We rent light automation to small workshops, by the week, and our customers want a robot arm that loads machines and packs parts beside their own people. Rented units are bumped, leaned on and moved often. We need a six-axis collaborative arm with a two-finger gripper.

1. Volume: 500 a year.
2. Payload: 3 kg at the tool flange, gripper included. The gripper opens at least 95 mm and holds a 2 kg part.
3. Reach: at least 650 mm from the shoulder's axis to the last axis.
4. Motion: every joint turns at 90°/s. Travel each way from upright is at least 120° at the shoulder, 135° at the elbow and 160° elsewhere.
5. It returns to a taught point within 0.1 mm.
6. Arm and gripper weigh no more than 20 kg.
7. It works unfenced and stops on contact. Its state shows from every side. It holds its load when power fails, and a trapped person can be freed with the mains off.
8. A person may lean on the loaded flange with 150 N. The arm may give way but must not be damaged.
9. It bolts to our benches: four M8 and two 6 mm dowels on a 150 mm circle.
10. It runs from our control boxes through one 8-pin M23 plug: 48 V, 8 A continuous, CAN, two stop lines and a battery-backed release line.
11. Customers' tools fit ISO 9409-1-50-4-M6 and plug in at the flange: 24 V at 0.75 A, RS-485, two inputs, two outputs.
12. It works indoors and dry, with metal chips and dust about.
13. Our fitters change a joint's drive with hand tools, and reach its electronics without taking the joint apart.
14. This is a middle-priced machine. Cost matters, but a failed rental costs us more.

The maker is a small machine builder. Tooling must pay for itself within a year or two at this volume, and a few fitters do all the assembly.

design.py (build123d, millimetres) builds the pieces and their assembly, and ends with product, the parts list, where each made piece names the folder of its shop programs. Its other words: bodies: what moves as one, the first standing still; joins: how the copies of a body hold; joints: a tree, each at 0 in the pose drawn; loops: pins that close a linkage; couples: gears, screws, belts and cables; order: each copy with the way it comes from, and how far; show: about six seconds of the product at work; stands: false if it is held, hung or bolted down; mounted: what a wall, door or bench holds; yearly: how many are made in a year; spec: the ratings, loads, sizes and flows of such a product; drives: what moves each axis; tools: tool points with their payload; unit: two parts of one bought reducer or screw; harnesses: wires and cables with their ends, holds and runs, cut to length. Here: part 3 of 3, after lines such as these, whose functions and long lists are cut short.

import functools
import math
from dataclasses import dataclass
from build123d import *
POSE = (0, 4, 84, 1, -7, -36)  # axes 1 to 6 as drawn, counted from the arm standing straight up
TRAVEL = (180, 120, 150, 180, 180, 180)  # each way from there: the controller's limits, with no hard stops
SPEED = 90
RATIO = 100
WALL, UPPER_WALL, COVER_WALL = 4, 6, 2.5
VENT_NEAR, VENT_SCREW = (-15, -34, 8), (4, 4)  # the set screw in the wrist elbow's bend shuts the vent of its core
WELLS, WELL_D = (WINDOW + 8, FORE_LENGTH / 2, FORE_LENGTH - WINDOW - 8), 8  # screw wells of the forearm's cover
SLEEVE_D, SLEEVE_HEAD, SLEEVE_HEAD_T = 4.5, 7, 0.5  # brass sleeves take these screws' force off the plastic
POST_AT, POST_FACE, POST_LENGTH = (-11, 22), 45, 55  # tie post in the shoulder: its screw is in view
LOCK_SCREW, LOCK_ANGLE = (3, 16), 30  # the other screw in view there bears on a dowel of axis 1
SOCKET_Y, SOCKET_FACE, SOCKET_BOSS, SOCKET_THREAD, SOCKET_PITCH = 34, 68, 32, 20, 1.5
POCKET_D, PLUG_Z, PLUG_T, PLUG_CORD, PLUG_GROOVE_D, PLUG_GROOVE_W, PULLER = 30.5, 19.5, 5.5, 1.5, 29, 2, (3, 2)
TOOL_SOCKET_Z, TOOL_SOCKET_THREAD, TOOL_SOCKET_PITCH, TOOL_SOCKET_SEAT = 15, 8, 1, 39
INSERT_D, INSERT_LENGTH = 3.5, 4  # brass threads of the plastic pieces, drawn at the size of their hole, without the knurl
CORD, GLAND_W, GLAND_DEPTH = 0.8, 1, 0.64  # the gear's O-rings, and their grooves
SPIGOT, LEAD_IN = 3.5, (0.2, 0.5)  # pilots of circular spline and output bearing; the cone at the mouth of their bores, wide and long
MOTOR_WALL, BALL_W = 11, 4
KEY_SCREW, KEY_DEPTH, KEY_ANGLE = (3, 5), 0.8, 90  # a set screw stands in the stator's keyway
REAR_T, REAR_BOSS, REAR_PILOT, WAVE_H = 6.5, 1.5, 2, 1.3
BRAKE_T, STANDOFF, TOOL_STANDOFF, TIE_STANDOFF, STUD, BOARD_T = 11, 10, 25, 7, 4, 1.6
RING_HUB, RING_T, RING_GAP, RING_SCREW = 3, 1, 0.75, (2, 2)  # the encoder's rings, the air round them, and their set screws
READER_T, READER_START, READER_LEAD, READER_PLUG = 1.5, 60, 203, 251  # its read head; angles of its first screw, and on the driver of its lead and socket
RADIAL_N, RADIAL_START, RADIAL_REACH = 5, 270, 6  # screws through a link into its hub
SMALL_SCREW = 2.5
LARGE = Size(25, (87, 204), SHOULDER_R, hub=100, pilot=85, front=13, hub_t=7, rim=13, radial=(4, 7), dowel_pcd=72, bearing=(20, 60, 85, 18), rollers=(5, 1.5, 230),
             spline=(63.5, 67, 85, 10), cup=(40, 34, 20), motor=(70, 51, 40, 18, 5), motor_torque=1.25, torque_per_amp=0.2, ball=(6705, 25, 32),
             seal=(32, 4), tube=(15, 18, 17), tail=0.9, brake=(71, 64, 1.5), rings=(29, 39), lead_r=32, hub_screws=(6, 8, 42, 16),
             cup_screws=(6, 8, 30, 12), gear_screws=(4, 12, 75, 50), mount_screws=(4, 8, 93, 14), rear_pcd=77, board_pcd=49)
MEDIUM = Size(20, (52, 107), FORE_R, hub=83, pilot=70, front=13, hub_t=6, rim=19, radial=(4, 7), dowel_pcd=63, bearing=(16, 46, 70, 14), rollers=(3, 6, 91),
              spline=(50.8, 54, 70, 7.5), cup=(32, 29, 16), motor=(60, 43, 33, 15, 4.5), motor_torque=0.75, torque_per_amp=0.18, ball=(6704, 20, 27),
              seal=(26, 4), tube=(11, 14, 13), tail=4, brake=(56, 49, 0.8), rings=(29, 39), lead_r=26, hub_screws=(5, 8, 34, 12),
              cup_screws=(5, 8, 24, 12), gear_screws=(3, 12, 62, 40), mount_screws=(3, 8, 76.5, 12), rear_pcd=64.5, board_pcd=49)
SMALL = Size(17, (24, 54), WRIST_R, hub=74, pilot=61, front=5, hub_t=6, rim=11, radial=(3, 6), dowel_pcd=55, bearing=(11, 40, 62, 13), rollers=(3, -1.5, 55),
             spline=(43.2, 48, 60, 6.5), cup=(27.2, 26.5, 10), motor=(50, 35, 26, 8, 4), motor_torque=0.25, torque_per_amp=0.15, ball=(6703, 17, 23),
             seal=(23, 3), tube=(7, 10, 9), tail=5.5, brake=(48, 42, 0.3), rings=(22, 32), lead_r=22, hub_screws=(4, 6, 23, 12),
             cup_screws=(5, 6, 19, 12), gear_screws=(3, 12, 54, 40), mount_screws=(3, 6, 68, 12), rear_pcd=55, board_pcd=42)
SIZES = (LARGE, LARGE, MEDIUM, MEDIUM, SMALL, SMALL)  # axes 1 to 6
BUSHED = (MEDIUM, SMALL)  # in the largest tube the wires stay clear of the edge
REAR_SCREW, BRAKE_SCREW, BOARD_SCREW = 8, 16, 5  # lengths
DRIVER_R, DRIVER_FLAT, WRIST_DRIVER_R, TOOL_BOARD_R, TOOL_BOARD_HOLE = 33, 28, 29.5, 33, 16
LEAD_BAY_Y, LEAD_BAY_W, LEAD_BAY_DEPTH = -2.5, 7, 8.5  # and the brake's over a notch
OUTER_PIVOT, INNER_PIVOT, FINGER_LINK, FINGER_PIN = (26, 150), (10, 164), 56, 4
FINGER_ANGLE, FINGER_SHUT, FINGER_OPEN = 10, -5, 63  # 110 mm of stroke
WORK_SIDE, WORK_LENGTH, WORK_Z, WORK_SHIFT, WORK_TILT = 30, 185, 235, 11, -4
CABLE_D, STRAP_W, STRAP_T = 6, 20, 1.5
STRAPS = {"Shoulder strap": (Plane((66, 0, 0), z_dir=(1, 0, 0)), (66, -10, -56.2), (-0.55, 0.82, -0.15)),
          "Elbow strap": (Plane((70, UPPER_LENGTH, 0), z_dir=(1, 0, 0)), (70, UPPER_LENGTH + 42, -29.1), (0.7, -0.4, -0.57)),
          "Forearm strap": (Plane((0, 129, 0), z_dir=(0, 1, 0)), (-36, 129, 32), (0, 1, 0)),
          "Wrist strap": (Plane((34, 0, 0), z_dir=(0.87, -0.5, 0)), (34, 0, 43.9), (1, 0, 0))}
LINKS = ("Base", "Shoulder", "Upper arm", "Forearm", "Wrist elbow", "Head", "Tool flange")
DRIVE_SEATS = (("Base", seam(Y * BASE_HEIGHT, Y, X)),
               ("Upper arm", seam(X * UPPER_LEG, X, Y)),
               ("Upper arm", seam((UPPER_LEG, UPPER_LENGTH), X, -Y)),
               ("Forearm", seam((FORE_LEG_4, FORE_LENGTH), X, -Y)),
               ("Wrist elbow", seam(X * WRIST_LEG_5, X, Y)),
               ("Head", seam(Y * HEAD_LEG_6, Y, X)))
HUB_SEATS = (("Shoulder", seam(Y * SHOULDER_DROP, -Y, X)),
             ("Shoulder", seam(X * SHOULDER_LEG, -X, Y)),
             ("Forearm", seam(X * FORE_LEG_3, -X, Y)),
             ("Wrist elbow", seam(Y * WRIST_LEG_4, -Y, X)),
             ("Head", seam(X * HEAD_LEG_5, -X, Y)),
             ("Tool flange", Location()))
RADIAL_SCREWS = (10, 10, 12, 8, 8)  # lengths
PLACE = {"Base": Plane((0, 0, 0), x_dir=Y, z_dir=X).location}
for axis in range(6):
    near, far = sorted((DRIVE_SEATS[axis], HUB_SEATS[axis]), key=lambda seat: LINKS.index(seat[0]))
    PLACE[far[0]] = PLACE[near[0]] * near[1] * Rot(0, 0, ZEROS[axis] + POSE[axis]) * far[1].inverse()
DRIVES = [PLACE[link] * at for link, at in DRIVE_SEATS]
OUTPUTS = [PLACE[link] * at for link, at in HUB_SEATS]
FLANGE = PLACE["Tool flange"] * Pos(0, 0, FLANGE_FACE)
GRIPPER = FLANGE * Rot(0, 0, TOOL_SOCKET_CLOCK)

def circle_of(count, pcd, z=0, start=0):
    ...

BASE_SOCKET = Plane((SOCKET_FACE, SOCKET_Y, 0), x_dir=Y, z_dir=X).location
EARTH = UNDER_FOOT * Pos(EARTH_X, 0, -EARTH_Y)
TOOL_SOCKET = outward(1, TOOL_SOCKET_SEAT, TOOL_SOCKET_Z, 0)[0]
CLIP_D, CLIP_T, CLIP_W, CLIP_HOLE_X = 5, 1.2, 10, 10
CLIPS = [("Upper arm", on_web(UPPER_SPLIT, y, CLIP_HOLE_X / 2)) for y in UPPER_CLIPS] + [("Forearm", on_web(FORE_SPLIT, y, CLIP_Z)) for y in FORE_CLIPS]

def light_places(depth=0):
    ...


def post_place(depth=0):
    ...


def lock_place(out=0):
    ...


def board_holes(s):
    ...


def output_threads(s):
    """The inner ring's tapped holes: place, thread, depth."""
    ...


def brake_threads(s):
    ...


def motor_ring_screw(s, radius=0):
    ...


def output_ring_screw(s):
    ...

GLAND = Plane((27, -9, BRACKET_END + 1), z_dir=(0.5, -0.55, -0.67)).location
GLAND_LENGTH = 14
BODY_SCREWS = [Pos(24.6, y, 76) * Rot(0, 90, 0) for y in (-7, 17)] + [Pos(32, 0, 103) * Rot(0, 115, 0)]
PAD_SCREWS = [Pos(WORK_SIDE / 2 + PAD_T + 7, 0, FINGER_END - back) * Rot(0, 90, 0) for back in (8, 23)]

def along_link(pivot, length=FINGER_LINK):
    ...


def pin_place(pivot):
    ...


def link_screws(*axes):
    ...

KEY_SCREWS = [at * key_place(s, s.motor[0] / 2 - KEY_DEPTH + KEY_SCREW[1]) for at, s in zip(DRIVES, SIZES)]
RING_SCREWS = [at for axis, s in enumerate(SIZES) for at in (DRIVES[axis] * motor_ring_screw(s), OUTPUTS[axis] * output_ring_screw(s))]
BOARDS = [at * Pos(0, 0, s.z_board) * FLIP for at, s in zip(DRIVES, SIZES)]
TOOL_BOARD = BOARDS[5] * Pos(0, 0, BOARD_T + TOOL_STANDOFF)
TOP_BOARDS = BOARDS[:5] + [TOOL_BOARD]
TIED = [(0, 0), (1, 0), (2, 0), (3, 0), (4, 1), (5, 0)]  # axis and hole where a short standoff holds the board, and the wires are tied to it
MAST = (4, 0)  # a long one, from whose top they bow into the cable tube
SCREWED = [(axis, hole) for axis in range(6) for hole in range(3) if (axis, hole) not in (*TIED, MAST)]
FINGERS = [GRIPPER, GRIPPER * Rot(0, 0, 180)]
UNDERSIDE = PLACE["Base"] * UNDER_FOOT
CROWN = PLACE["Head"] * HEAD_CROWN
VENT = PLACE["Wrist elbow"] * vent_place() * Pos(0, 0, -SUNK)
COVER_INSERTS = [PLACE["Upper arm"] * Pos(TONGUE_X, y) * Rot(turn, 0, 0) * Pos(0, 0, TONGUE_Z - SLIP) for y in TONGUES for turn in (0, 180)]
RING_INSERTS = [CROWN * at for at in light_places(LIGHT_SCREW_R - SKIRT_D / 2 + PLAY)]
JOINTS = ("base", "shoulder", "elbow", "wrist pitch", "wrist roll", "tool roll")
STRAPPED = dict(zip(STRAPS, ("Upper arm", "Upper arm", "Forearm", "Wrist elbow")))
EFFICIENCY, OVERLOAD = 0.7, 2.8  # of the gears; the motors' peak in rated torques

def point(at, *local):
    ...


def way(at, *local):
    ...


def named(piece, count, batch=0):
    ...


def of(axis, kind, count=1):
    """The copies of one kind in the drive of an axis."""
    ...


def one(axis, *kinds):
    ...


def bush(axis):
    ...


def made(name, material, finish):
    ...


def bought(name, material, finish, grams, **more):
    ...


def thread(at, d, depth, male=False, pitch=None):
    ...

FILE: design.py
def drive_pieces(s):
    n, k = s.name, (LARGE, MEDIUM, SMALL).index(s)
    gear = (f"strain wave reducer, {'standard' if s is SMALL else 'high-torque'} cup component set {n}, {RATIO} to 1, {s.torque[0]} N m, "
            f"wave generator bored {s.ball[1] - 1}, cup drilled for M{s.cup_screws[0]}, spline with two pilots {s.spline[1]} x {SPIGOT}")
    motor = (f"frameless torque motor {s.motor[0]} x {s.motor[3]}, bore {s.motor[2]}, {s.motor_torque} N m, 48 V, wound for {s.torque_per_amp} N m per A, "
             "with keyway and thermistor")
    encoder = (f"dual absolute inductive encoder, two rings (bores {s.ring_bore} and {s.tube[2]}) and their read head, 17 and 19 bit, SPI, 3.3 V, "
               f"gap {RING_GAP} +- 0.4, 0.3 off centre")
    rollers = f"bolted crossed roller bearing {s.bearing[0]} x {s.bearing[2]} x {s.bearing[3]}, sealed, rollers {s.rollers[0]} on {s.bearing[1]}, moment {s.rollers[2]} N m"
    balls = f"thin section ball bearing {s.ball[0]}-ZZ, {s.ball[1]} x {s.ball[2]} x {BALL_W}"
    brake = f"slim spring-applied brake {s.brake[2]} N m, 48 V 4 W, bore {s.ball[1] - 1} with two flats, {s.brake[0]} x {BRAKE_T}, disc floating on its hub"
    screws = {"Cup": s.cup_screws, "Gear": s.gear_screws, "Mount": s.mount_screws, "Hub": s.hub_screws}
    return {
        **made(f"Motor housing {n}", "aluminium 6061-T6", "aluminium"),
        **made(f"Gear ring {n}", "aluminium 6061-T6", "aluminium"),
        **made(f"Rear flange {n}", "aluminium 6061-T6", "aluminium"),
        **made(f"Output hub {n}", "aluminium 7075-T6", "aluminium"),
        **made(f"Cable tube {n}", "aluminium 7075-T6", "grey aluminium"),
        **(made(f"Tube bush {n}", "acetal (POM)", "white plastic") if s in BUSHED else {}),
        **made(f"Rotor shaft {n}", "alloy steel 42CrMo4", "bright steel"),
        **made(f"Felt ring {n}", "felt", "#cbc3ab felt"),
        f"Circular spline {n}": bought(gear, "ductile iron", "grey steel", (210, 130, 72)[k]),
        f"Flexspline {n}": bought(gear, "alloy steel", "bright steel", (84, 56, 32)[k]),
        f"Wave generator {n}": bought(gear, "bearing steel", "bright steel", (126, 84, 46)[k]),
        f"Stator stack {n}": bought(motor, "laminated silicon steel", "steel", (161, 119, 40)[k]),
        f"Stator windings {n}": bought(motor, "copper, potted", "copper", (110, 75, 43)[k]),
        f"Motor rotor {n}": bought(motor, "steel ring with neodymium magnets", "nickel", (112, 74, 32)[k]),
        f"Output bearing outer ring {n}": bought(rollers, "bearing steel", "blackened steel", (320, 195, 145)[k]),
        f"Output bearing inner ring {n}": bought(rollers, "bearing steel", "bright steel", (330, 140, 108)[k], threads=[thread(*hole) for hole in output_threads(s)]),
        f"Rotor bearing outer ring {n}": bought(balls, "bearing steel", "steel", (4.6, 3.8, 2.6)[k]),
        f"Rotor bearing inner ring {n}": bought(balls, "bearing steel", "steel", (2.5, 2.1, 1.4)[k]),
        f"Brake body {n}": bought(brake, "mild steel", "zinc steel", (195, 122, 86)[k], threads=[thread(at, SMALL_SCREW, STUD + 1) for at in brake_threads(s)]),
        f"Brake armature {n}": bought(brake, "mild steel", "grey steel", (25, 12, 8)[k]),
        f"Brake disc {n}": bought(brake, "steel with linings", "blackened steel", (35, 21, 15)[k]),
        f"Motor encoder ring {n}": bought(encoder, "aluminium with a copper track", "aluminium", (9, 10, 7)[k],
                                          threads=[thread(motor_ring_screw(s, s.rings[1] / 2), RING_SCREW[0], (s.rings[1] - s.ring_bore) / 2)]),
        f"Output encoder ring {n}": bought(encoder, "aluminium with a copper track", "aluminium", (2.1, 2.2, 1.4)[k], threads=[thread(output_ring_screw(s), *RING_SCREW)]),
        f"Encoder head {n}": bought(encoder, "PBT-GF30, potted", "black plastic", (4, 4.4, 3.3)[k]),
        f"Lip seal {n}": bought(f"shaft seal G {s.ball[1]} x {s.seal[0]} x {s.seal[1]}", "rubber NBR", "green rubber", (1.3, 0.8, 0.7)[k]),
        f"Wave spring {n}": bought(f"wave spring washer for bearing {s.ball[0]}, free height 2.3, 30 N at {WAVE_H}", "spring steel", "bright steel", 0.3, flexible=True),
        f"V-ring {n}": bought(f"V-ring seal VA {s.tube[1]}", "rubber NBR", "black rubber", (0.9, 0.7, 0.5)[k]),
        f"O-ring {n}": {"bought": f"ORING {s.spline[1]}x{CORD}"},
        **{f"{kind} screw {n}": {"bought": f"ISO4762 M{circle[0]}x{circle[3]}"} for kind, circle in screws.items()},
    }


def standoff(d, length, stud):
    return bought(f"hexagon standoff M{d} x {length}" + f" + {stud}" * bool(stud), "brass", "brass", round(0.18 * length, 1),
                  threads=[thread(Pos(0, 0, length), d, 2.2 * d)] + [thread(Location(), d, stud, True)] * bool(stud))


HAND = "two-finger servo gripper with quick changer and self-locking gearbox, 24 V, stroke 110, 40 N"  # the gripper unlatches from the changer
BOARD_NAMES = named("Joint driver", 4) + named("Wrist driver", 2)
LINK_SCREWS = [named("Shoulder link screw", RADIAL_N), named("Shoulder link screw", RADIAL_N, 1), named("Elbow link screw", RADIAL_N),
               named("Wrist link screw", RADIAL_N), named("Head link screw", RADIAL_N)]
HAND_CASE = ["Gripper coupling-1", "Gripper bracket-1", "Gripper body-1", *named("Gripper cover", 2), *named("Safety flap", 2), "Status lamp-1", "Cover plug-1",
             *named("Gripper screw", 2 * len(BODY_SCREWS))]
FINGER_BODIES = {f"{side} {body}": held for k, side in enumerate(("near", "far")) for body, held in (
    ("outer link", [f"Outer finger link-{k + 1}", *named("Finger pin", 2, 2 * k)]),
    ("inner link", [f"Inner finger link-{k + 1}", *named("Finger pin", 2, 2 * k + 1)]),
    ("fingertip", [f"Fingertip-{k + 1}", f"Finger pad-{k + 1}", *named("Pad screw", len(PAD_SCREWS), k)]))}


def board_fixings(axis):
    kinds = ("Tie standoff", TIED, 1), ("Board screw", SCREWED, 1), ("Long standoff", [MAST], 4)
    return [f"{piece}-{k}" for piece, holes, first in kinds for k, hole in enumerate(holes, first) if hole[0] == axis]


def all_bodies():
    bodies = {
        "Base": ["Base-1", "Base plate-1", "Base socket-1", "Earth washer-1", "Earth screw-1", *named("Plate screw", 4)],
        "Shoulder": ["Shoulder-1", "Tie post-1", "Post screw-1", "Dowel set screw-1"],
        "Upper arm": ["Upper arm-1", "Upper cover-1", *named("Insert", 4), *named("Upper cover screw", 4), *named("Cable clip", 2), *named("Clip screw", 2)],
        "Forearm": ["Forearm-1", "Forearm cover-1", *named("Cover sleeve", len(WELLS)), *named("Forearm cover screw", len(WELLS)),
                    *named("Cable clip", 2, 1), *named("Clip screw", 2, 1)],
        "Wrist elbow": ["Wrist elbow-1", "Vent screw-1"],
        "Head": ["Head-1", "Light ring-1", "Head cap-1", "Tool board-1", *named("Insert", 4, 1), *named("Light ring screw", 4), *named("Long standoff", 3)],
        "Tool flange": ["Tool flange-1", "Flange plug-1", "Plug O-ring-1", "Tool socket-1", "Dowel-1", "Quick changer-1", *named("Changer screw", 4), *HAND_CASE,
                        "Workpiece-1"],  # only the fingers' grip holds the profile
    }
    for strap, link in STRAPPED.items():
        bodies[link].append(f"{strap}-1")
    for axis, s in enumerate(SIZES):
        bodies[DRIVE_SEATS[axis][0]] += [
            *one(axis, "Motor housing", "Lip seal", "Stator stack", "Stator windings", "Wave spring", "Rear flange", "Circular spline", "Gear ring",
                 "Output bearing outer ring", "Brake body", "Brake armature", "Encoder head"), *of(axis, "Rotor bearing outer ring", 2), *of(axis, "O-ring", 3),
            *of(axis, "Gear screw", s.gear_screws[1]), *of(axis, "Mount screw", s.mount_screws[1]), *named("Stator set screw", 1, axis), *named("Encoder screw", 2, axis),
            *[name for kind in ("Rear screw", "Brake screw", "Standoff") for name in named(kind, 3, axis)], BOARD_NAMES[axis], *board_fixings(axis)]
        on_shaft, on_tube = named("Ring set screw", 2, axis)
        bodies[HUB_SEATS[axis][0]] += [
            *one(axis, "Flexspline", "Output bearing inner ring", "Cable tube", "V-ring", "Output encoder ring", "Felt ring"), *bush(axis), on_tube,
            *of(axis, "Cup screw", s.cup_screws[1]), *of(axis, "Hub screw", s.hub_screws[1]),
            *(one(axis, "Output hub") + named("Hub dowel", 2, axis) + LINK_SCREWS[axis] if axis < 5 else [])]
        bodies[f"{JOINTS[axis]} rotor"] = [*one(axis, "Rotor shaft", "Motor rotor", "Wave generator", "Brake disc", "Motor encoder ring"), on_shaft,
                                           *of(axis, "Rotor bearing inner ring", 2)]
    return {**bodies, **FINGER_BODIES}


def drive_joins(axis):
    shaft, housing, tube = one(axis, "Rotor shaft", "Motor housing", "Cable tube")
    # The steel parts are pressed on wet with retaining compound
    return [*[[name, shaft, "press"] for name in one(axis, "Wave generator") + of(axis, "Rotor bearing inner ring", 2)], [*one(axis, "Motor rotor"), shaft, "glue"],
            [of(axis, "Rotor bearing outer ring", 2)[0], housing, "glue"], [*one(axis, "Lip seal"), housing, "press"], [*one(axis, "Stator stack"), housing, "glue"],
            [tube, *one(axis, "Output bearing inner ring"), "press"], *[[name, tube, "press"] for name in one(axis, "V-ring") + bush(axis)]]


def put(names, at, travel, side=1):
    """A step of the order: the copies come in along the Z of a place, from its + or - side."""
    return {"put": list(names), "from": way(at, 0, 0, side), "travel": travel}


def put_each(names, places, travel=20):
    return [put([name], at, travel) for name, at in zip(names, places)]


def build_drive(axis):
    """The cartridge, built on the bench. A sleeve presses both bearings on the bare rotor by their inner rings, and the seal follows when the rotor is in.
    The wave generator goes on while an anvil backs the shaft's other end, so no press force passes through balls."""
    s, at, joint = SIZES[axis], DRIVES[axis], JOINTS[axis]
    front, rear = zip(of(axis, "Rotor bearing outer ring", 2), of(axis, "Rotor bearing inner ring", 2))
    rings = of(axis, "O-ring", 3)
    return [
        {"group": f"{joint} rotor", "steps": [{"put": one(axis, "Rotor shaft")}, put(one(axis, "Motor rotor"), at, 60, -1), put(front, at, 30), put(rear, at, 30, -1)]},
        {"group": f"{joint} spline", "steps": [{"put": one(axis, "Circular spline")}, put(rings[1:2], at, 10), put(rings[2:], at, 10, -1)]},
        {"group": f"{joint} gear", "steps": [
            {"put": one(axis, "Output bearing outer ring", "Output bearing inner ring")}, put(one(axis, "Cable tube"), at, 130),
            put(one(axis, "Flexspline"), at, 120, -1), put(of(axis, "Cup screw", s.cup_screws[1]), at, 120, -1), put(one(axis, "V-ring"), at, 100, -1),
            put(rings[:1], at, 120, -1), put(one(axis, "Gear ring"), at, 120, -1), put([f"@{joint} spline"], at, 100, -1)]},
        {"group": f"{joint} drive", "steps": [
            {"put": one(axis, "Motor housing")}, put(one(axis, "Stator stack", "Stator windings"), at, 50, -1), put(named("Stator set screw", 1, axis), KEY_SCREWS[axis], 20),
            put([f"@{joint} rotor"], at, 70, -1), put(one(axis, "Wave spring"), at, 30, -1), put(one(axis, "Rear flange"), at, 30, -1), put(named("Rear screw", 3, axis), at, 30, -1),
            put(one(axis, "Lip seal"), at, 25), put(one(axis, "Wave generator"), at, 20),
            put([f"@{joint} gear"], at, 100), put(of(axis, "Gear screw", s.gear_screws[1]), at, 70),
            put(one(axis, "Brake body", "Brake armature", "Brake disc"), at, 40, -1), put(named("Brake screw", 3, axis), at, 40, -1),
            put(one(axis, "Motor encoder ring"), at, 20, -1), put(named("Ring set screw", 1, 2 * axis), RING_SCREWS[2 * axis], 30),
            put(one(axis, "Output encoder ring"), at, 20, -1), put(named("Ring set screw", 1, 2 * axis + 1), RING_SCREWS[2 * axis + 1], 30),
            put(one(axis, "Encoder head"), at, 20, -1), put(named("Encoder screw", 2, axis), at, 25, -1), put(named("Standoff", 3, axis), at, 25, -1),
            put([BOARD_NAMES[axis]], at, 20, -1), put(board_fixings(axis) if axis < 5 else named("Long standoff", 3), at, 20, -1),
            *[put([name], at, 20, -1) for name in bush(axis)]]}]


def mount_drive(axis):
    """The cartridge goes into its link, and takes its hub."""
    s, at = SIZES[axis], DRIVES[axis]
    felt, hub_screws = put(one(axis, "Felt ring"), at, 35), put(of(axis, "Hub screw", s.hub_screws[1]), at, 45)
    steps = [put([f"@{JOINTS[axis]} drive"], at, 130), put(of(axis, "Mount screw", s.mount_screws[1]), at, 50)]
    return steps + ([put(one(axis, "Output hub"), at, 30), hub_screws, felt] if axis < 5 else [felt, put(["Tool flange-1"], at, 30), hub_screws])


def join_link(axis, link):
    return [put([link], DRIVES[axis], 40, -1 if axis == 1 else 1), *put_each(LINK_SCREWS[axis], link_screws(axis))]


def fit_dowels(axis):
    return put(named("Hub dowel", 2, axis), OUTPUTS[axis], 35, -1)


def fit_clips(batch):
    link, at = CLIPS[2 * batch]
    return [put(named(kind, 2, batch), PLACE[link] * at, 50) for kind in ("Cable clip", "Clip screw")]

ORDER = [
    *[step for axis in range(6) for step in build_drive(axis)],
    {"group": "shoulder", "steps": [{"put": ["Shoulder-1"]}, {"put": ["Tie post-1"], "path": [[0, 15, 0], [0, 0, -60]]},
                                    put(["Post screw-1"], PLACE["Shoulder"] * post_place(), 20), fit_dowels(0), fit_dowels(1),
                                    put(["Dowel set screw-1"], PLACE["Shoulder"] * lock_place(), 25)]},
    {"group": "upper arm", "steps": [{"put": ["Upper arm-1"]}, *mount_drive(1), *mount_drive(2), *fit_clips(0)]},
    {"group": "forearm", "steps": [{"put": ["Forearm-1"]}, fit_dowels(2), *mount_drive(3), *fit_clips(1)]},
    {"group": "wrist", "steps": [{"put": ["Wrist elbow-1"]}, put(["Vent screw-1"], VENT, 20), fit_dowels(3), *mount_drive(4)]},
    {"group": "head", "steps": [{"put": ["Head-1"]}, fit_dowels(4), *mount_drive(5), put(["Tool socket-1"], PLACE["Tool flange"] * TOOL_SOCKET, 20)]},
    {"group": "lid", "steps": [{"put": ["Light ring-1"]}, *put_each(named("Insert", 4, 1), RING_INSERTS), put(["Head cap-1"], CROWN, 10)]},
    {"group": "upper cover", "steps": [{"put": ["Upper cover-1"]}, *put_each(named("Insert", 4), COVER_INSERTS)]},
    {"group": "plug", "steps": [{"put": ["Flange plug-1"]}, put(["Plug O-ring-1"], FLANGE, 10)]},
    {"put": ["Base-1"]}, put(["Base socket-1"], PLACE["Base"] * BASE_SOCKET, 40), *mount_drive(0), put(["Earth washer-1"], UNDERSIDE, 30), put(["Earth screw-1"], UNDERSIDE, 30),
    *[step for axis, link in enumerate(("@shoulder", "@upper arm", "@forearm", "@wrist", "@head")) for step in join_link(axis, link)],
    put(["Tool board-1"], CROWN, 30), put(board_fixings(5), CROWN, 30), put(["@plug"], FLANGE, 20),
    put(["@lid"], CROWN, 30), *put_each(named("Light ring screw", 4), [CROWN * at for at in light_places()]),
    put(["@upper cover"], DRIVES[1], 50, -1), *put_each(named("Upper cover screw", 4), COVER_INSERTS),
    put(["Forearm cover-1"], DRIVES[3], 40, -1), *[put(named(kind, len(WELLS)), DRIVES[3], 50, -1) for kind in ("Cover sleeve", "Forearm cover screw")],
    put(["Base plate-1"], UNDERSIDE, 20), put(named("Plate screw", 4), UNDERSIDE, 20),
    put(["Dowel-1"], FLANGE, 20), put(["Quick changer-1"], FLANGE, 20), put(named("Changer screw", 4), FLANGE, 50),
    put(HAND_CASE + [name for held in FINGER_BODIES.values() for name in held], FLANGE, 30), put(["Workpiece-1"], FLANGE, 50),
    *[{"put": [f"{strap}-1"], "in_place": "wound"} for strap in STRAPS],
]

# ---- Wiring; inside the arm
# Rails
#   +48V     from the control box (8 A; its fuse, contactor, soft start and braking resistor are there) by the base socket, from driver to driver.
#            A joint driver has 200 uF of bulk capacitors on it, a wrist driver 22 uF: 1.1 and 1.6 V of ripple at 20 kHz and peak current.
#            A 2 A fuse on each wrist driver guards the thinner wires that go on from it, to axis 6 and to the tool board.
#   STOP_A, STOP_B   48 V, 8 mA each, from the two contacts of the box's stop button; the box tests them with short pulses. Either one, when it
#            drops, takes the supply from each gate driver and shuts each brake: A opens the coil's feed, B its return.
#            Each controller reads both lines, both switches and both ends of its coil back.
#   RELEASE  48 V, 0.3 A, from the box's battery by a 1 A fuse, with the contactor open; the same hold-to-run button raises both stop lines.
#            It starts the drivers, and lifts no brake itself: the box calls one axis by CAN, which sinks against its shorted windings.
#   FEED     on each driver, +48V or RELEASE by two diodes: brake, and the 12 V converter
#   +12V     on each driver, stepped down from FEED, 0.3 A: gate driver; +3V3 stepped down from it, 0.3 A: controller, encoder, CAN
#   +24V     on the tool board, stepped down from 48 V, 1 A: light ring, and the tool socket behind a switch that limits at 0.85 A
#   PE       from the base socket to the earth screw, and by a screw of each driver to its link
# Loads of each axis
#   motor    6.3, 4.2 or 1.7 A rated, 14.6, 8.5 or 4.7 A at peak (sizes 25, 20, 17): its driver's half bridges, J3, by the motor leads.
#            Its back EMF at full speed is 31, 28 or 24 V, so that the peak torque is still there.
#   brake    48 V, 83 mA: its driver's 0.25 A fuse and switches, J4.1 and J4.2, by the brake leads; the thermistor shares that plug, J4.3 and J4.4
#   encoder  3.3 V, 0.1 A, behind a 0.5 A fuse, and SPI for the angles of rotor and output: J5, by the read head's leads
# The gripper takes 24 V, 0.6 A, and RS-485 from its own box, by the cable that is strapped to the arm.
BUS = {"+48V": "red", "GND": "black", "STOP_A": "orange", "RELEASE": "violet", "PE": "green-yellow", "CANH": "white", "CANL": "blue", "STOP_B": "grey"}
BUS_PINS = list(BUS)  # of the Micro-Fit plugs, row by row: neither stop line lies next to +48V
WRIST_PINS = [net for pair in zip(BUS_PINS, BUS_PINS[4:]) for net in pair]  # of the wrist drivers' outgoing plugs, which count in pairs
TOOL_PINS = ["+48V", "GND", "CANH", "CANL"]
BUS_AMPS = (8, 8, 8, 5.5, 2.7, 1.6)  # into drivers 1 to 6: all drives beyond at rated torque and full speed, or the 8 A to which the controller holds their sum
ENCODER_WIRES = (("ENC3V3", "red"), ("GND", "black"), ("SCK", "yellow"), ("MISO", "green"), ("MOSI", "blue"), ("SELECT", "white"))
TOOL_WIRES = (("RS485A", "white"), ("RS485B", "brown"), ("IN1", "green"), ("IN2", "yellow"), ("TOOL24V", "grey"), ("OUT1", "pink"), ("OUT2", "blue"), ("GND", "red"))
TOOL_AMPS = {"TOOL24V": 0.85, "GND": 0.85, "OUT1": 0.5, "OUT2": 0.5}
CAN_PAIR, TOOL_PAIR = (0.08, 1.56), (0.05, 1.4)  # mm2, and across: they bear 1280 and 1430 degrees of twist a metre
LEAD_LENGTHS = {LARGE: (41, 27, 36, 23), MEDIUM: (38, 25, 36, 23), SMALL: (70, 27, 39, 19)}  # motor, brake, thermistor, encoder


def points(at, *local):
    return [point(at, *spot) for spot in local]


def plug(axis, ref, **more):
    return {"board": BOARD_NAMES[axis], "ref": ref, "fitted_in_place": True, **more}  # housings go on after the wires are threaded


def wire_end(copy, by, at, local, out, pitch, row=(0, 1, 0)):
    return {"on": copy, "by": by, "at": point(at, *local), "out": way(at, *out), "row": way(at, *row), "pitch": pitch}


def socket_end(copy, at, depth, pcd):
    return {"on": copy, "by": "lead", "at": point(at, 0, 0, -depth), "out": way(at, 0, 0, -1),
            "pins": {str(pin): point(at * spot) for pin, spot in enumerate(circle_of(8, pcd, -depth), 1)}}


def clip(k):
    at = PLACE[CLIPS[k - 1][0]] * CLIPS[k - 1][1]
    return {f"clip {k}": {"by": f"Cable clip-{k}", "at": point(at, 0, 0, CLIP_D / 2 + CLIP_T), "along": way(at, 0, 1, 0)}}


def twisted_pair(section, across, *cores):
    """Each core is (net, pin, pin, colour)."""
    return {"kind": f"2x{section} twisted pair, PTFE flex, torsion robot cable", "d": across, "from": "from", "to": "to",
            "cores": [[net, str(a), str(b), colour, 0.05] for net, a, b, colour in cores]}


def bus_wires(amps, gauge, first=BUS_PINS, second=BUS_PINS):
    """Wires and CAN pair between two plugs, of the nets that the second has."""
    pins = {net: (first.index(net) + 1, second.index(net) + 1) for net in second}
    singles = {"+48V": (gauge, amps), "GND": (gauge, amps), "PE": (gauge, 0), "STOP_A": (26, 0.01), "STOP_B": (26, 0.01), "RELEASE": (26, 0.3)}
    names = {"+48V": "FUSED48V>+48V"} if first is WRIST_PINS else {}
    return {"wires": [[names.get(net, net), f"from.{pins[net][0]}", f"to.{pins[net][1]}", f"AWG{size} PTFE flex {BUS[net]}", load] for net, (size, load) in singles.items() if net in pins],
            "cables": [twisted_pair(*CAN_PAIR, *[(net, *pins[net], BUS[net]) for net in ("CANH", "CANL")])]}


def tie(axis, hole, beside, along, after):
    """A cable tie round a bundle and the short standoff in a board's hole."""
    at = TOP_BOARDS[axis] * Pos(board_holes(SIZES[axis])[hole].position)
    return {"tie": f"Tie standoff-{TIED.index((axis, hole)) + 1}", "after": after, "at": point(at, *beside, BOARD_T + TIE_STANDOFF - 3), "along": way(at, *along)}


def driver_tie(axis, after):
    return {f"driver {axis + 1}": tie(axis, 0, (3.8, -3.5), (-1, -0.7, 0.5 if SIZES[axis] in BUSHED else 0.25), after)}


def plug_loop(axis, end="from"):
    """The run from a joint driver's plug round to its tie."""
    return [end, 67, *points(BOARDS[axis], (11, 42, 5.5), (17.5, 45, 6), (25, 38, 6), (29, 18, 5)), f"driver {axis + 1}"]


def through_drive(axis):
    """From a driver's tie in a bow on to the axis, and along the cable tube to the output. The shorter the tube, the higher the bow."""
    s = SIZES[axis]
    bow = {LARGE: [(11, 3.5, 9), (3, 1, 7)], MEDIUM: [(17, 5, 11), (8, 2, 14.5), (0, 0, 11), (-2, 0, 4)], SMALL: [(17, 5, 29), (9, 2.5, 31), (1, 0, 25), (-1, 0, 16)]}[s]
    return points(BOARDS[axis], *bow, (0, 0, 0)) + points(DRIVES[axis], (0, 0, s.z_motor), (0, 0, s.front + 4))


def sleeved(*via):
    return {"via": list(via), "cover": "braid"}


def bus(axis, refs, after, runs, holds):
    """The bus from the driver before into that of an axis, its sockets, and the steps at which they are plugged."""
    key = "both sockets carry the same bus; the wires' lengths tell them apart"
    return {"name": f"Bus {axis} to {axis + 1}", "after": after[axis == 4], "holds": holds, "runs": runs,
            **(bus_wires(BUS_AMPS[axis], 18) if axis < 5 else bus_wires(BUS_AMPS[axis], 22, WRIST_PINS)),
            "ends": {"from": plug(axis - 1, refs[0], keyed=key, after=after[0], amps=8.5 if axis < 5 else 3), "to": plug(axis, refs[1], keyed=key, after=after[1], amps=8.5)}}


def leads(axis):
    """The leads that motor, thermistor, brake and encoder come with."""
    s, at, (motor, coil, sensor, encoder) = SIZES[axis], BOARDS[axis], LEAD_LENGTHS[SIZES[axis]]
    windings, brake, head = one(axis, "Stator windings", "Brake body", "Encoder head")
    depth, notch = s.z_board - s.z_plate - 1, (WRIST_DRIVER_R if s is SMALL else DRIVER_R) - 5
    coil_y, sensor_y = (2, -2) if s is SMALL else (LEAD_BAY_Y - 2,) * 2
    over = [(23, 0, 2), (23, -2, 14), (19, -9, 22)] if s is SMALL else [(26.5, 1, -3)]
    return [{"name": f"Motor {axis + 1}", "after": BOARD_NAMES[axis],
             "ends": {"motor": wire_end(windings, "lead", at, (s.lead_r, 0, depth), (0, 0, 1), 1.9), "plug": plug(axis, "J3")},
             "runs": [["motor", motor, *points(at, *over), "plug"]],
             "wires": [[phase, f"motor.{pin}", f"plug.{pin}", f"AWG{22 if s is SMALL else 18} PTFE {colour}", round(s.motor_torque / s.torque_per_amp, 1)]
                       for pin, (phase, colour) in enumerate(zip("UVW", ("red", "white", "black")), 1)]},
            {"name": f"Brake {axis + 1}", "after": windings,
             "ends": {"coil": {**wire_end(brake, "lead", at, (2 - s.brake[1] / 2, 2, -STANDOFF - 2), (-1, 0, 0), 1), "after": brake},
                      "sensor": wire_end(windings, "lead", at, (-s.lead_r, -2, depth), (0, 0, 1), 1), "plug": plug(axis, "J4", after=BOARD_NAMES[axis])},
             "runs": [["coil", coil, point(at, -notch - 1, coil_y, -2), "plug"], ["sensor", sensor, point(at, -notch, sensor_y, -3), "plug"]],
             "wires": [[net, end, f"plug.{pin}", f"AWG28 PTFE {colour}", 0.1] for pin, (net, end, colour) in enumerate(
                 (("COIL", "coil.1", "red"), ("BRAKE", "coil.2", "blue"), ("NTC", "sensor.1", "yellow"), ("GND", "sensor.2", "black")), 1)]},
            {"name": f"Encoder {axis + 1}", "after": head,
             "ends": {"head": wire_end(head, "lead", at * Rot(0, 0, READER_LEAD), (s.reader_r, 0, -3.3), (1, 0, 0), 0.8), "plug": {"board": BOARD_NAMES[axis], "ref": "J5", "after": BOARD_NAMES[axis]}},
             "runs": [["head", encoder, "plug"]],
             "wires": [[net, f"head.{pin}", f"plug.{pin}", f"AWG30 PTFE {colour}", 0.1] for pin, (net, colour) in enumerate(ENCODER_WIRES, 1)]}]


SHOULDER_AT, UPPER_AT, FORE_AT, WRIST_AT, HEAD_AT, TOOL_AT = (PLACE[link] for link in LINKS[1:])
SUPPLY = bus_wires(BUS_AMPS[0], 18)
HARNESSES = [
    *[harness for axis in range(6) for harness in leads(axis)],
    {"name": "Supply", "after": "@base drive", "cables": SUPPLY["cables"], "wires": [*SUPPLY["wires"], ["PE", f"from.{BUS_PINS.index('PE') + 1}", "earth.1", "AWG18 PTFE green-yellow"]],
     "ends": {"from": socket_end("Base socket-1", PLACE["Base"] * BASE_SOCKET, 8, 9),  # its insert comes on these leads, and is clipped into its housing through the foot
              "to": {"board": BOARD_NAMES[0], "ref": "J1", "amps": 8.5, "keyed": "both sockets carry the same bus", "after": BOARD_NAMES[0]},
              "earth": {**wire_end("Earth screw-1", "ring M4", PLACE["Base"] * EARTH, (0, 0, 0), (-1, 0, 0), 1, (0, 0, 1)), "after": "Earth screw-1"}},
     "runs": [["from", 125, *points(PLACE["Base"], (40, 30, 6), (22, 27, 18), (22, 27, 36), (38, 33, 32), (47, 43, 18)), "to"],
              ["from", 65, *points(PLACE["Base"], (45, 29, -6), (28, 26, -8), (24, 16, -4)), "earth"]]},
    bus(1, ("J2", "J2"), (BOARD_NAMES[0], "@upper arm"),
        [plug_loop(0), sleeved("driver 1", 190, *through_drive(0), "post", 230, *points(SHOULDER_AT, (0, 7, 0), (20, 0, 0)), *through_drive(1)[::-1], "driver 2"), plug_loop(1, "to")],
        {**driver_tie(0, "Tie standoff-1"), **driver_tie(1, "@upper arm"),
         "post": {"tie": "Tie post-1", "after": "@shoulder", "at": point(SHOULDER_AT, POST_AT[0] + 5.8, POST_AT[1], 0), "along": way(SHOULDER_AT, 0, -1, 0)}}),
    bus(2, ("J1", "J1"), ("Cable clip-1", "Cable clip-2"), [["from", 73, "clip 1", 78, "clip 2", 63, "to"]], {**clip(1), **clip(2)}),
    bus(3, ("J2", "J1"), ("@forearm", "@forearm"),
        [plug_loop(2), sleeved("driver 3", 282, *through_drive(2), *points(FORE_AT, (10, 6, 2), (-16, 34, 9)), "clip 3", 123, "clip 4"), ["clip 4", 88, "to"]],
        {**driver_tie(2, "@forearm"), **clip(3), **clip(4)}),
    bus(4, ("J2", "J1"), ("@wrist", BOARD_NAMES[4]),
        [plug_loop(3), sleeved("driver 4", 218, *through_drive(3), *points(WRIST_AT, (0, 48, -1), (-3, 33, -14)), "wrist"),
         ["wrist", 65, *points(BOARDS[4], (-21, 1, 11), (-14, -1, 20), (-7, 7, 27), (-2, 16, 27)), "to"]],
        {**driver_tie(3, "@wrist"), "wrist": tie(4, 1, (-5.2, 0), (0, -1, 0), "Tie standoff-5")}),
    bus(5, ("J2", "J1"), (BOARD_NAMES[4], "@head"),
        [["from", 62, *points(BOARDS[4], (4, 13, 19), (12, 18, 16), (20, 18, 8), (25, 12, 10)), "mast"],
         sleeved("mast", 235, *through_drive(4), *points(BOARDS[5], (0, 44, -24), (3, 35, -21), (12, 32, -13), (24, 24, -5), (31, 16, 4), (27, 14, 13)), "head"),
         ["head", 26, point(BOARDS[5], 7, 20, 24), "to"]],
        {"mast": {"tie": "Long standoff-4", "after": "Long standoff-4", "at": point(BOARDS[4], 22, 7.2, 21), "along": way(BOARDS[4], -0.3, -0.2, 1)},
         "head": {"tie": "Long standoff-1", "after": "@head", "at": point(BOARDS[5], 19.4, 15.4, 18), "along": way(BOARDS[5], -1, 0.25, 0.5)}}),
    {"name": "Tool bus", "after": "Tool board-1", **bus_wires(0.6, 24, WRIST_PINS, TOOL_PINS),
     "ends": {"from": plug(5, "J2", after="@head"), "to": {"board": "Tool board-1", "ref": "J1"}},
     "runs": [["from", 36, *points(TOOL_BOARD, (-1, 8, -7), (-3, 3, 0), (-1, 8, 4.5)), "to"]]},
    {"name": "Tool socket leads", "after": "Tool board-1",
     "ends": {"from": {"board": "Tool board-1", "ref": "J2", "fitted_in_place": True}, "to": socket_end("Tool socket-1", TOOL_AT * TOOL_SOCKET, 6, 3)},  # potted in the socket
     "holds": {"board": tie(5, 0, (-2.9, -3.9), (-0.8, 0.6, 0), "Tie standoff-6")},
     "runs": [["from", 15, "board"],
              sleeved("board", 183, *points(TOOL_BOARD, (7, 7, 5.5), (2, 0, -4)), *through_drive(5)[-2:], point(TOOL_AT, 6, 0, TOOL_SOCKET_Z + 1), "to")],
     "cables": [twisted_pair(*TOOL_PAIR, *[(net, pin, pin, colour) for pin, (net, colour) in enumerate(TOOL_WIRES[:2], 1)])],
     "wires": [[net, f"from.{pin}", f"to.{pin}", f"AWG28 PTFE flex {colour}", TOOL_AMPS.get(net, 0.1)] for pin, (net, colour) in enumerate(TOOL_WIRES[2:], 3)]},
    {"name": "Gripper cable", "after": "Gripper body-1",
     "ends": {"box": {"by": "open", "at": [110, -100, -20], "out": [1, 0, 0]},  # the arm stands at the bench's front edge, where a loop hangs for axes 1 and 2
              "hand": wire_end("Gripper bracket-1", "mould", GRIPPER * GLAND, (0, 0, GLAND_LENGTH), (0, 0, 1), 1)},
     "holds": {strap: {"by": f"{strap}-1", "at": point(PLACE[link], *STRAPS[strap][1]), "along": way(PLACE[link], *STRAPS[strap][2])} for strap, link in STRAPPED.items()},
     "runs": [["box", 700, [185, -100, -50], [180, -100, -130], [110, -100, -160], [62, -98, -100], [60, -92, 0], [64, -62, 80], [62, -52, 150], "Shoulder strap",
               428, *points(UPPER_AT, (21, 50, -47), (-13, 96, -49), (-31, 136, -41), (-38, 193, -35), (-32, 234, -39), (-13, 266, -47), (22, 294, -42)), "Elbow strap",
               280, *points(FORE_AT, (35, -14, 51), (-8, -2, 49), (-32, 30, 38)), "Forearm strap",
               452, *points(FORE_AT, (-36, 215, 32), (-16, 290, 47), (8, 330, 50), (35, 364, 39), (70, 384, 28), (108, 370, 36)), point(WRIST_AT, -6, 30, 50), "Wrist strap",
               465, *points(HEAD_AT, (62, -52, 24), (15, -57, 52), (-45, -32, 48), (-88, 25, 30), (-90, 74, 47), (-50, 105, 72), (-2, 112, 75)), "hand"]],
     "cables": [{"kind": "4x0.34 robot cable", "d": CABLE_D, "from": "box", "to": "hand",
                 "cores": [["24V", "1", "1", "brown", 0.6], ["0V", "2", "2", "blue", 0.6], ["A", "3", "3", "white", 0.05], ["B", "4", "4", "black", 0.05]]}]},
]

product = {
    "name": "Six-axis collaborative robot arm, 3 kg, with two-finger gripper",
    "yearly": 500,
    "pieces": {
        **{name: entry for link in LINKS[:6] for name, entry in made(link, "aluminium A356", "white paint").items()},
        **made("Upper cover", "ABS", "white plastic"),
        **made("Forearm cover", "ABS", "white plastic"),
        **made("Light ring", "PC", "#aef5c8 plastic"),
        **made("Head cap", "ABS", "#7d9690 plastic"),
        **made("Tool flange", "aluminium 6061-T6", "polished aluminium"),
        **made("Flange plug", "aluminium 6061-T6", "aluminium"),
        **made("Base plate", "aluminium 5052-H32", "aluminium"),
        **made("Joint driver", "FR4", "blue"),
        **made("Wrist driver", "FR4", "blue"),
        **made("Tool board", "FR4", "green"),
        **drive_pieces(LARGE), **drive_pieces(MEDIUM), **drive_pieces(SMALL),
        "Rear screw": {"bought": f"ISO4762 M{SMALL_SCREW}x{REAR_SCREW}"},
        "Brake screw": {"bought": f"ISO4762 M{SMALL_SCREW}x{BRAKE_SCREW}"},
        "Board screw": {"bought": f"ISO7380 M{SMALL_SCREW}x{BOARD_SCREW}"},
        "Encoder screw": {"bought": f"ISO7380 M{SMALL_SCREW}x{BOARD_SCREW}"},
        "Ring set screw": {"bought": "ISO4026 M{}x{}".format(*RING_SCREW)},
        "Stator set screw": {"bought": "ISO4026 M{}x{}".format(*KEY_SCREW)},
        "Shoulder link screw": {"bought": f"ISO10642 M4x{RADIAL_SCREWS[0]}", "finish": "white paint"},
        "Elbow link screw": {"bought": f"ISO10642 M4x{RADIAL_SCREWS[2]}", "finish": "white paint"},
        "Wrist link screw": {"bought": f"ISO10642 M4x{RADIAL_SCREWS[3]}", "finish": "white paint"},
        "Head link screw": {"bought": f"ISO10642 M3x{RADIAL_SCREWS[4]}", "finish": "white paint"},
        "Post screw": {"bought": "ISO10642 M3x12", "finish": "white paint"},
        "Dowel set screw": {"bought": "ISO4026 M{}x{}".format(*LOCK_SCREW)},
        "Vent screw": {"bought": "ISO4026 M{}x{}".format(*VENT_SCREW), "finish": "white paint"},
        "Upper cover screw": {"bought": f"ISO10642 M{SMALL_SCREW}x10", "finish": "white paint"},
        "Light ring screw": {"bought": f"ISO10642 M{SMALL_SCREW}x8", "finish": "white paint"},
        "Insert": {"bought": f"INSERT M{SMALL_SCREW}x{INSERT_LENGTH}"},
        "Plug O-ring": {"bought": f"ORING {PLUG_GROOVE_D}x{PLUG_CORD}"},
        "Earth washer": bought("toothed lock washer DIN 6798 A 4.3", "spring steel", "zinc steel", 0.13),
        "Forearm cover screw": {"bought": "ISO7380 M3x8"},
        "Cover sleeve": bought(f"headed compression limiter for M3, {SLEEVE_D} x {COVER_WALL}, head {SLEEVE_HEAD}", "brass", "brass", 0.3),
        "Plate screw": {"bought": "ISO7380 M3x6"},
        "Clip screw": {"bought": "ISO7380 M4x8"},
        "Earth screw": {"bought": "ISO7380 M4x8"},
        "Changer screw": {"bought": "ISO4762 M6x16"},
        "Dowel": {"bought": "ISO2338 6x12"},
        "Hub dowel": {"bought": "ISO2338 6x12"},
        "Standoff": standoff(SMALL_SCREW, STANDOFF, STUD),
        "Long standoff": standoff(SMALL_SCREW, TOOL_STANDOFF, 5),
        "Tie standoff": standoff(SMALL_SCREW, TIE_STANDOFF, 5),
        "Tie post": standoff(3, POST_LENGTH, 0),
        "Cable clip": bought(f"nylon P-clip {CLIP_D} mm, {CLIP_W} wide, M4, black", "PA6", "black plastic", 0.6, flexible=True),
        "Base socket": bought("circular connector M23, 8 pins, panel, rear-loaded insert with leads, 160 V, 20 A", "nickel-plated brass", "nickel", 55,
                              threads=[thread(Location(), SOCKET_THREAD, 8, True, SOCKET_PITCH)]),
        "Tool socket": bought("circular connector M8 A, 8 pins, panel, with potted leads, 30 V, 1.5 A", "nickel-plated brass", "nickel", 6,
                              threads=[thread(Location(), TOOL_SOCKET_THREAD, 6, True, TOOL_SOCKET_PITCH)]),
        "Quick changer": bought(HAND, "aluminium", "#1b1a1f paint", 110),
        "Gripper coupling": bought(HAND, "aluminium", "#1d2c4c paint", 110),
        "Gripper bracket": bought(HAND, "aluminium", "#d9dedd paint", 130),
        "Gripper body": bought(HAND, "aluminium", "#1d1c22 paint", 440),
        "Gripper cover": bought(HAND, "aluminium", "#39474d paint", 22),
        "Status lamp": bought(HAND, "PC", "#8cf0a8 plastic", 0.1),
        "Cover plug": bought(HAND, "PA6", "#39474d plastic", 0.3),
        "Gripper screw": bought(HAND, "stainless steel", "steel", 0.4),
        "Pad screw": bought(HAND, "stainless steel", "steel", 0.4),
        "Safety flap": bought(HAND, "aluminium", "#f0eef4 paint", 8),
        "Outer finger link": bought(HAND, "aluminium", "#1b1a1f paint", 28),
        "Inner finger link": bought(HAND, "aluminium", "#1b1a1f paint", 17),
        "Fingertip": bought(HAND, "aluminium", "aluminium", 18),
        "Finger pad": bought(HAND, "rubber EPDM", "black rubber", 2),
        "Finger pin": bought(HAND, "stainless steel", "steel", 3),
        "Workpiece": bought(f"aluminium slotted profile 30 x 30, {WORK_LENGTH} long", "aluminium", "aluminium", 165, prop=True),
        **{strap: bought(f"hook-and-loop cable strap {STRAP_W} x {length}", "fabric", "#39444c fabric", 4) for strap, length in zip(STRAPS, (400, 360, 340, 350))},
    },
    "bodies": all_bodies(),
    "joins": [*[join for axis in range(6) for join in drive_joins(axis)],
              ["Head cap-1", "Light ring-1", "glue"],
              ["Plug O-ring-1", "Tool flange-1", "press"],  # squeezed by a sixth, it holds by friction and can be drawn
              ["Dowel-1", "Tool flange-1", "press"],  # m6 in H7 is a light drive fit, and the changer shuts it in
              *[[dowel, f"{HUB_SEATS[axis][0]}-1", "press"] for axis in range(5) for dowel in named("Hub dowel", 2, axis)],
              *[[insert, piece, "press"] for k, piece in enumerate(("Upper cover-1", "Light ring-1")) for insert in named("Insert", 4, k)],  # knurled, and melted in
              *[[f"{strap}-1", f"{link}-1", "tie"] for strap, link in STRAPPED.items()]],  # wound round, and closed by their hooks
    "joints": [
        *[{"name": joint, "type": "hinge", "on": LINKS[axis], "moves": LINKS[axis + 1], "at": point(DRIVES[axis]), "axis": way(DRIVES[axis], 0, 0, 1),
           "range": [-TRAVEL[axis] - POSE[axis], TRAVEL[axis] - POSE[axis]]} for axis, joint in enumerate(JOINTS)],
        *[{"name": f"{joint} rotor", "type": "hinge", "on": DRIVE_SEATS[axis][0], "moves": f"{joint} rotor",
           "at": point(DRIVES[axis], 0, 0, SIZES[axis].z_stack), "axis": way(DRIVES[axis], 0, 0, 1)} for axis, joint in enumerate(JOINTS)],
        *[joint for side, at in zip(("near", "far"), FINGERS) for joint in (
            {"name": f"{side} finger", "type": "hinge", "on": "Tool flange", "moves": f"{side} inner link", "at": point(at * pin_place(INNER_PIVOT)),
             "axis": way(at, 0, 1, 0), "range": [FINGER_SHUT - FINGER_ANGLE, FINGER_OPEN - FINGER_ANGLE]},
            {"name": f"{side} knuckle", "type": "hinge", "on": "Tool flange", "moves": f"{side} outer link", "at": point(at * pin_place(OUTER_PIVOT)), "axis": way(at, 0, 1, 0)},
            {"name": f"{side} tip", "type": "hinge", "on": f"{side} inner link", "moves": f"{side} fingertip",
             "at": point(at * pin_place(along_link(INNER_PIVOT))), "axis": way(at, 0, 1, 0)})]],
    "loops": [{"between": [f"{side} fingertip", f"{side} outer link"], "at": point(at * pin_place(along_link(OUTER_PIVOT))), "axis": way(at, 0, 1, 0)}
              for side, at in zip(("near", "far"), FINGERS)],
    "couples": [*[{"follows": f"{joint} rotor", "drive": joint, "ratio": RATIO if DRIVE_SEATS[axis][0] == LINKS[axis + 1] else -RATIO,
                   "between": one(axis, "Wave generator", "Flexspline"), "unit": True} for axis, joint in enumerate(JOINTS)],
                {"follows": "far finger", "drive": "near finger", "ratio": 1, "between": named("Inner finger link", 2)[::-1], "unit": True}],
    "drives": [*[{"joint": joint, "by": one(axis, "Stator stack", "Motor rotor"), "rated": min(s.torque[0], s.motor_torque * RATIO * EFFICIENCY),
                  "peak": min(s.torque[1], round(OVERLOAD * s.motor_torque * RATIO * EFFICIENCY)), "speed": SPEED, "brake": True} for axis, (joint, s) in enumerate(zip(JOINTS, SIZES))],  # what gear and motor can give; the controller holds axis 1 to 50 N m
               {"joint": "near finger", "by": ["Gripper body-1", "Inner finger link-1"], "rated": 4, "peak": 4.5, "speed": 70, "brake": True}],  # its gear locks itself
    "tools": [{"on": "Gripper body-1", "at": point(GRIPPER, 0, 0, WORK_Z), "payload_kg": 2}],  # 3 kg at the flange, less gripper and changer
    "harnesses": HARNESSES,
    "order": ORDER,
    "show": [{"move": {"elbow": -30, "wrist pitch": -30, "wrist roll": 7}, "seconds": 1},
             {"move": {"base": 90, "shoulder": 10, "elbow": -35, "wrist pitch": -25, "wrist roll": -60, "tool roll": 90}, "seconds": 1.3},
             {"move": {"base": 120, "shoulder": 32, "elbow": -20, "wrist pitch": 12, "wrist roll": 7, "tool roll": 190}, "seconds": 1.4},
             {"move": {"base": 0, "shoulder": 0, "elbow": 0, "wrist pitch": 0, "wrist roll": 0, "tool roll": 0}, "seconds": 2.4}],
    "stands": False,
    "mounted": ["Base-1"],
    "spec": {"grams": 18000,  # estimated: arm 17 kg, gripper and changer 1 kg
             "volts": 48, "watts": 48 * BUS_AMPS[0], "mates": [["Tool flange-1", "PCD 50"]],
             "loads": [{"on": "Tool flange-1", "newtons": 180, "way": [0, 0, -1], "at": point(FLANGE)},  # the payload, and a guiding hand of 150 N
                       {"on": "Head cap-1", "newtons": 150, "way": way(CROWN, 0, 0, -1)}]},
}
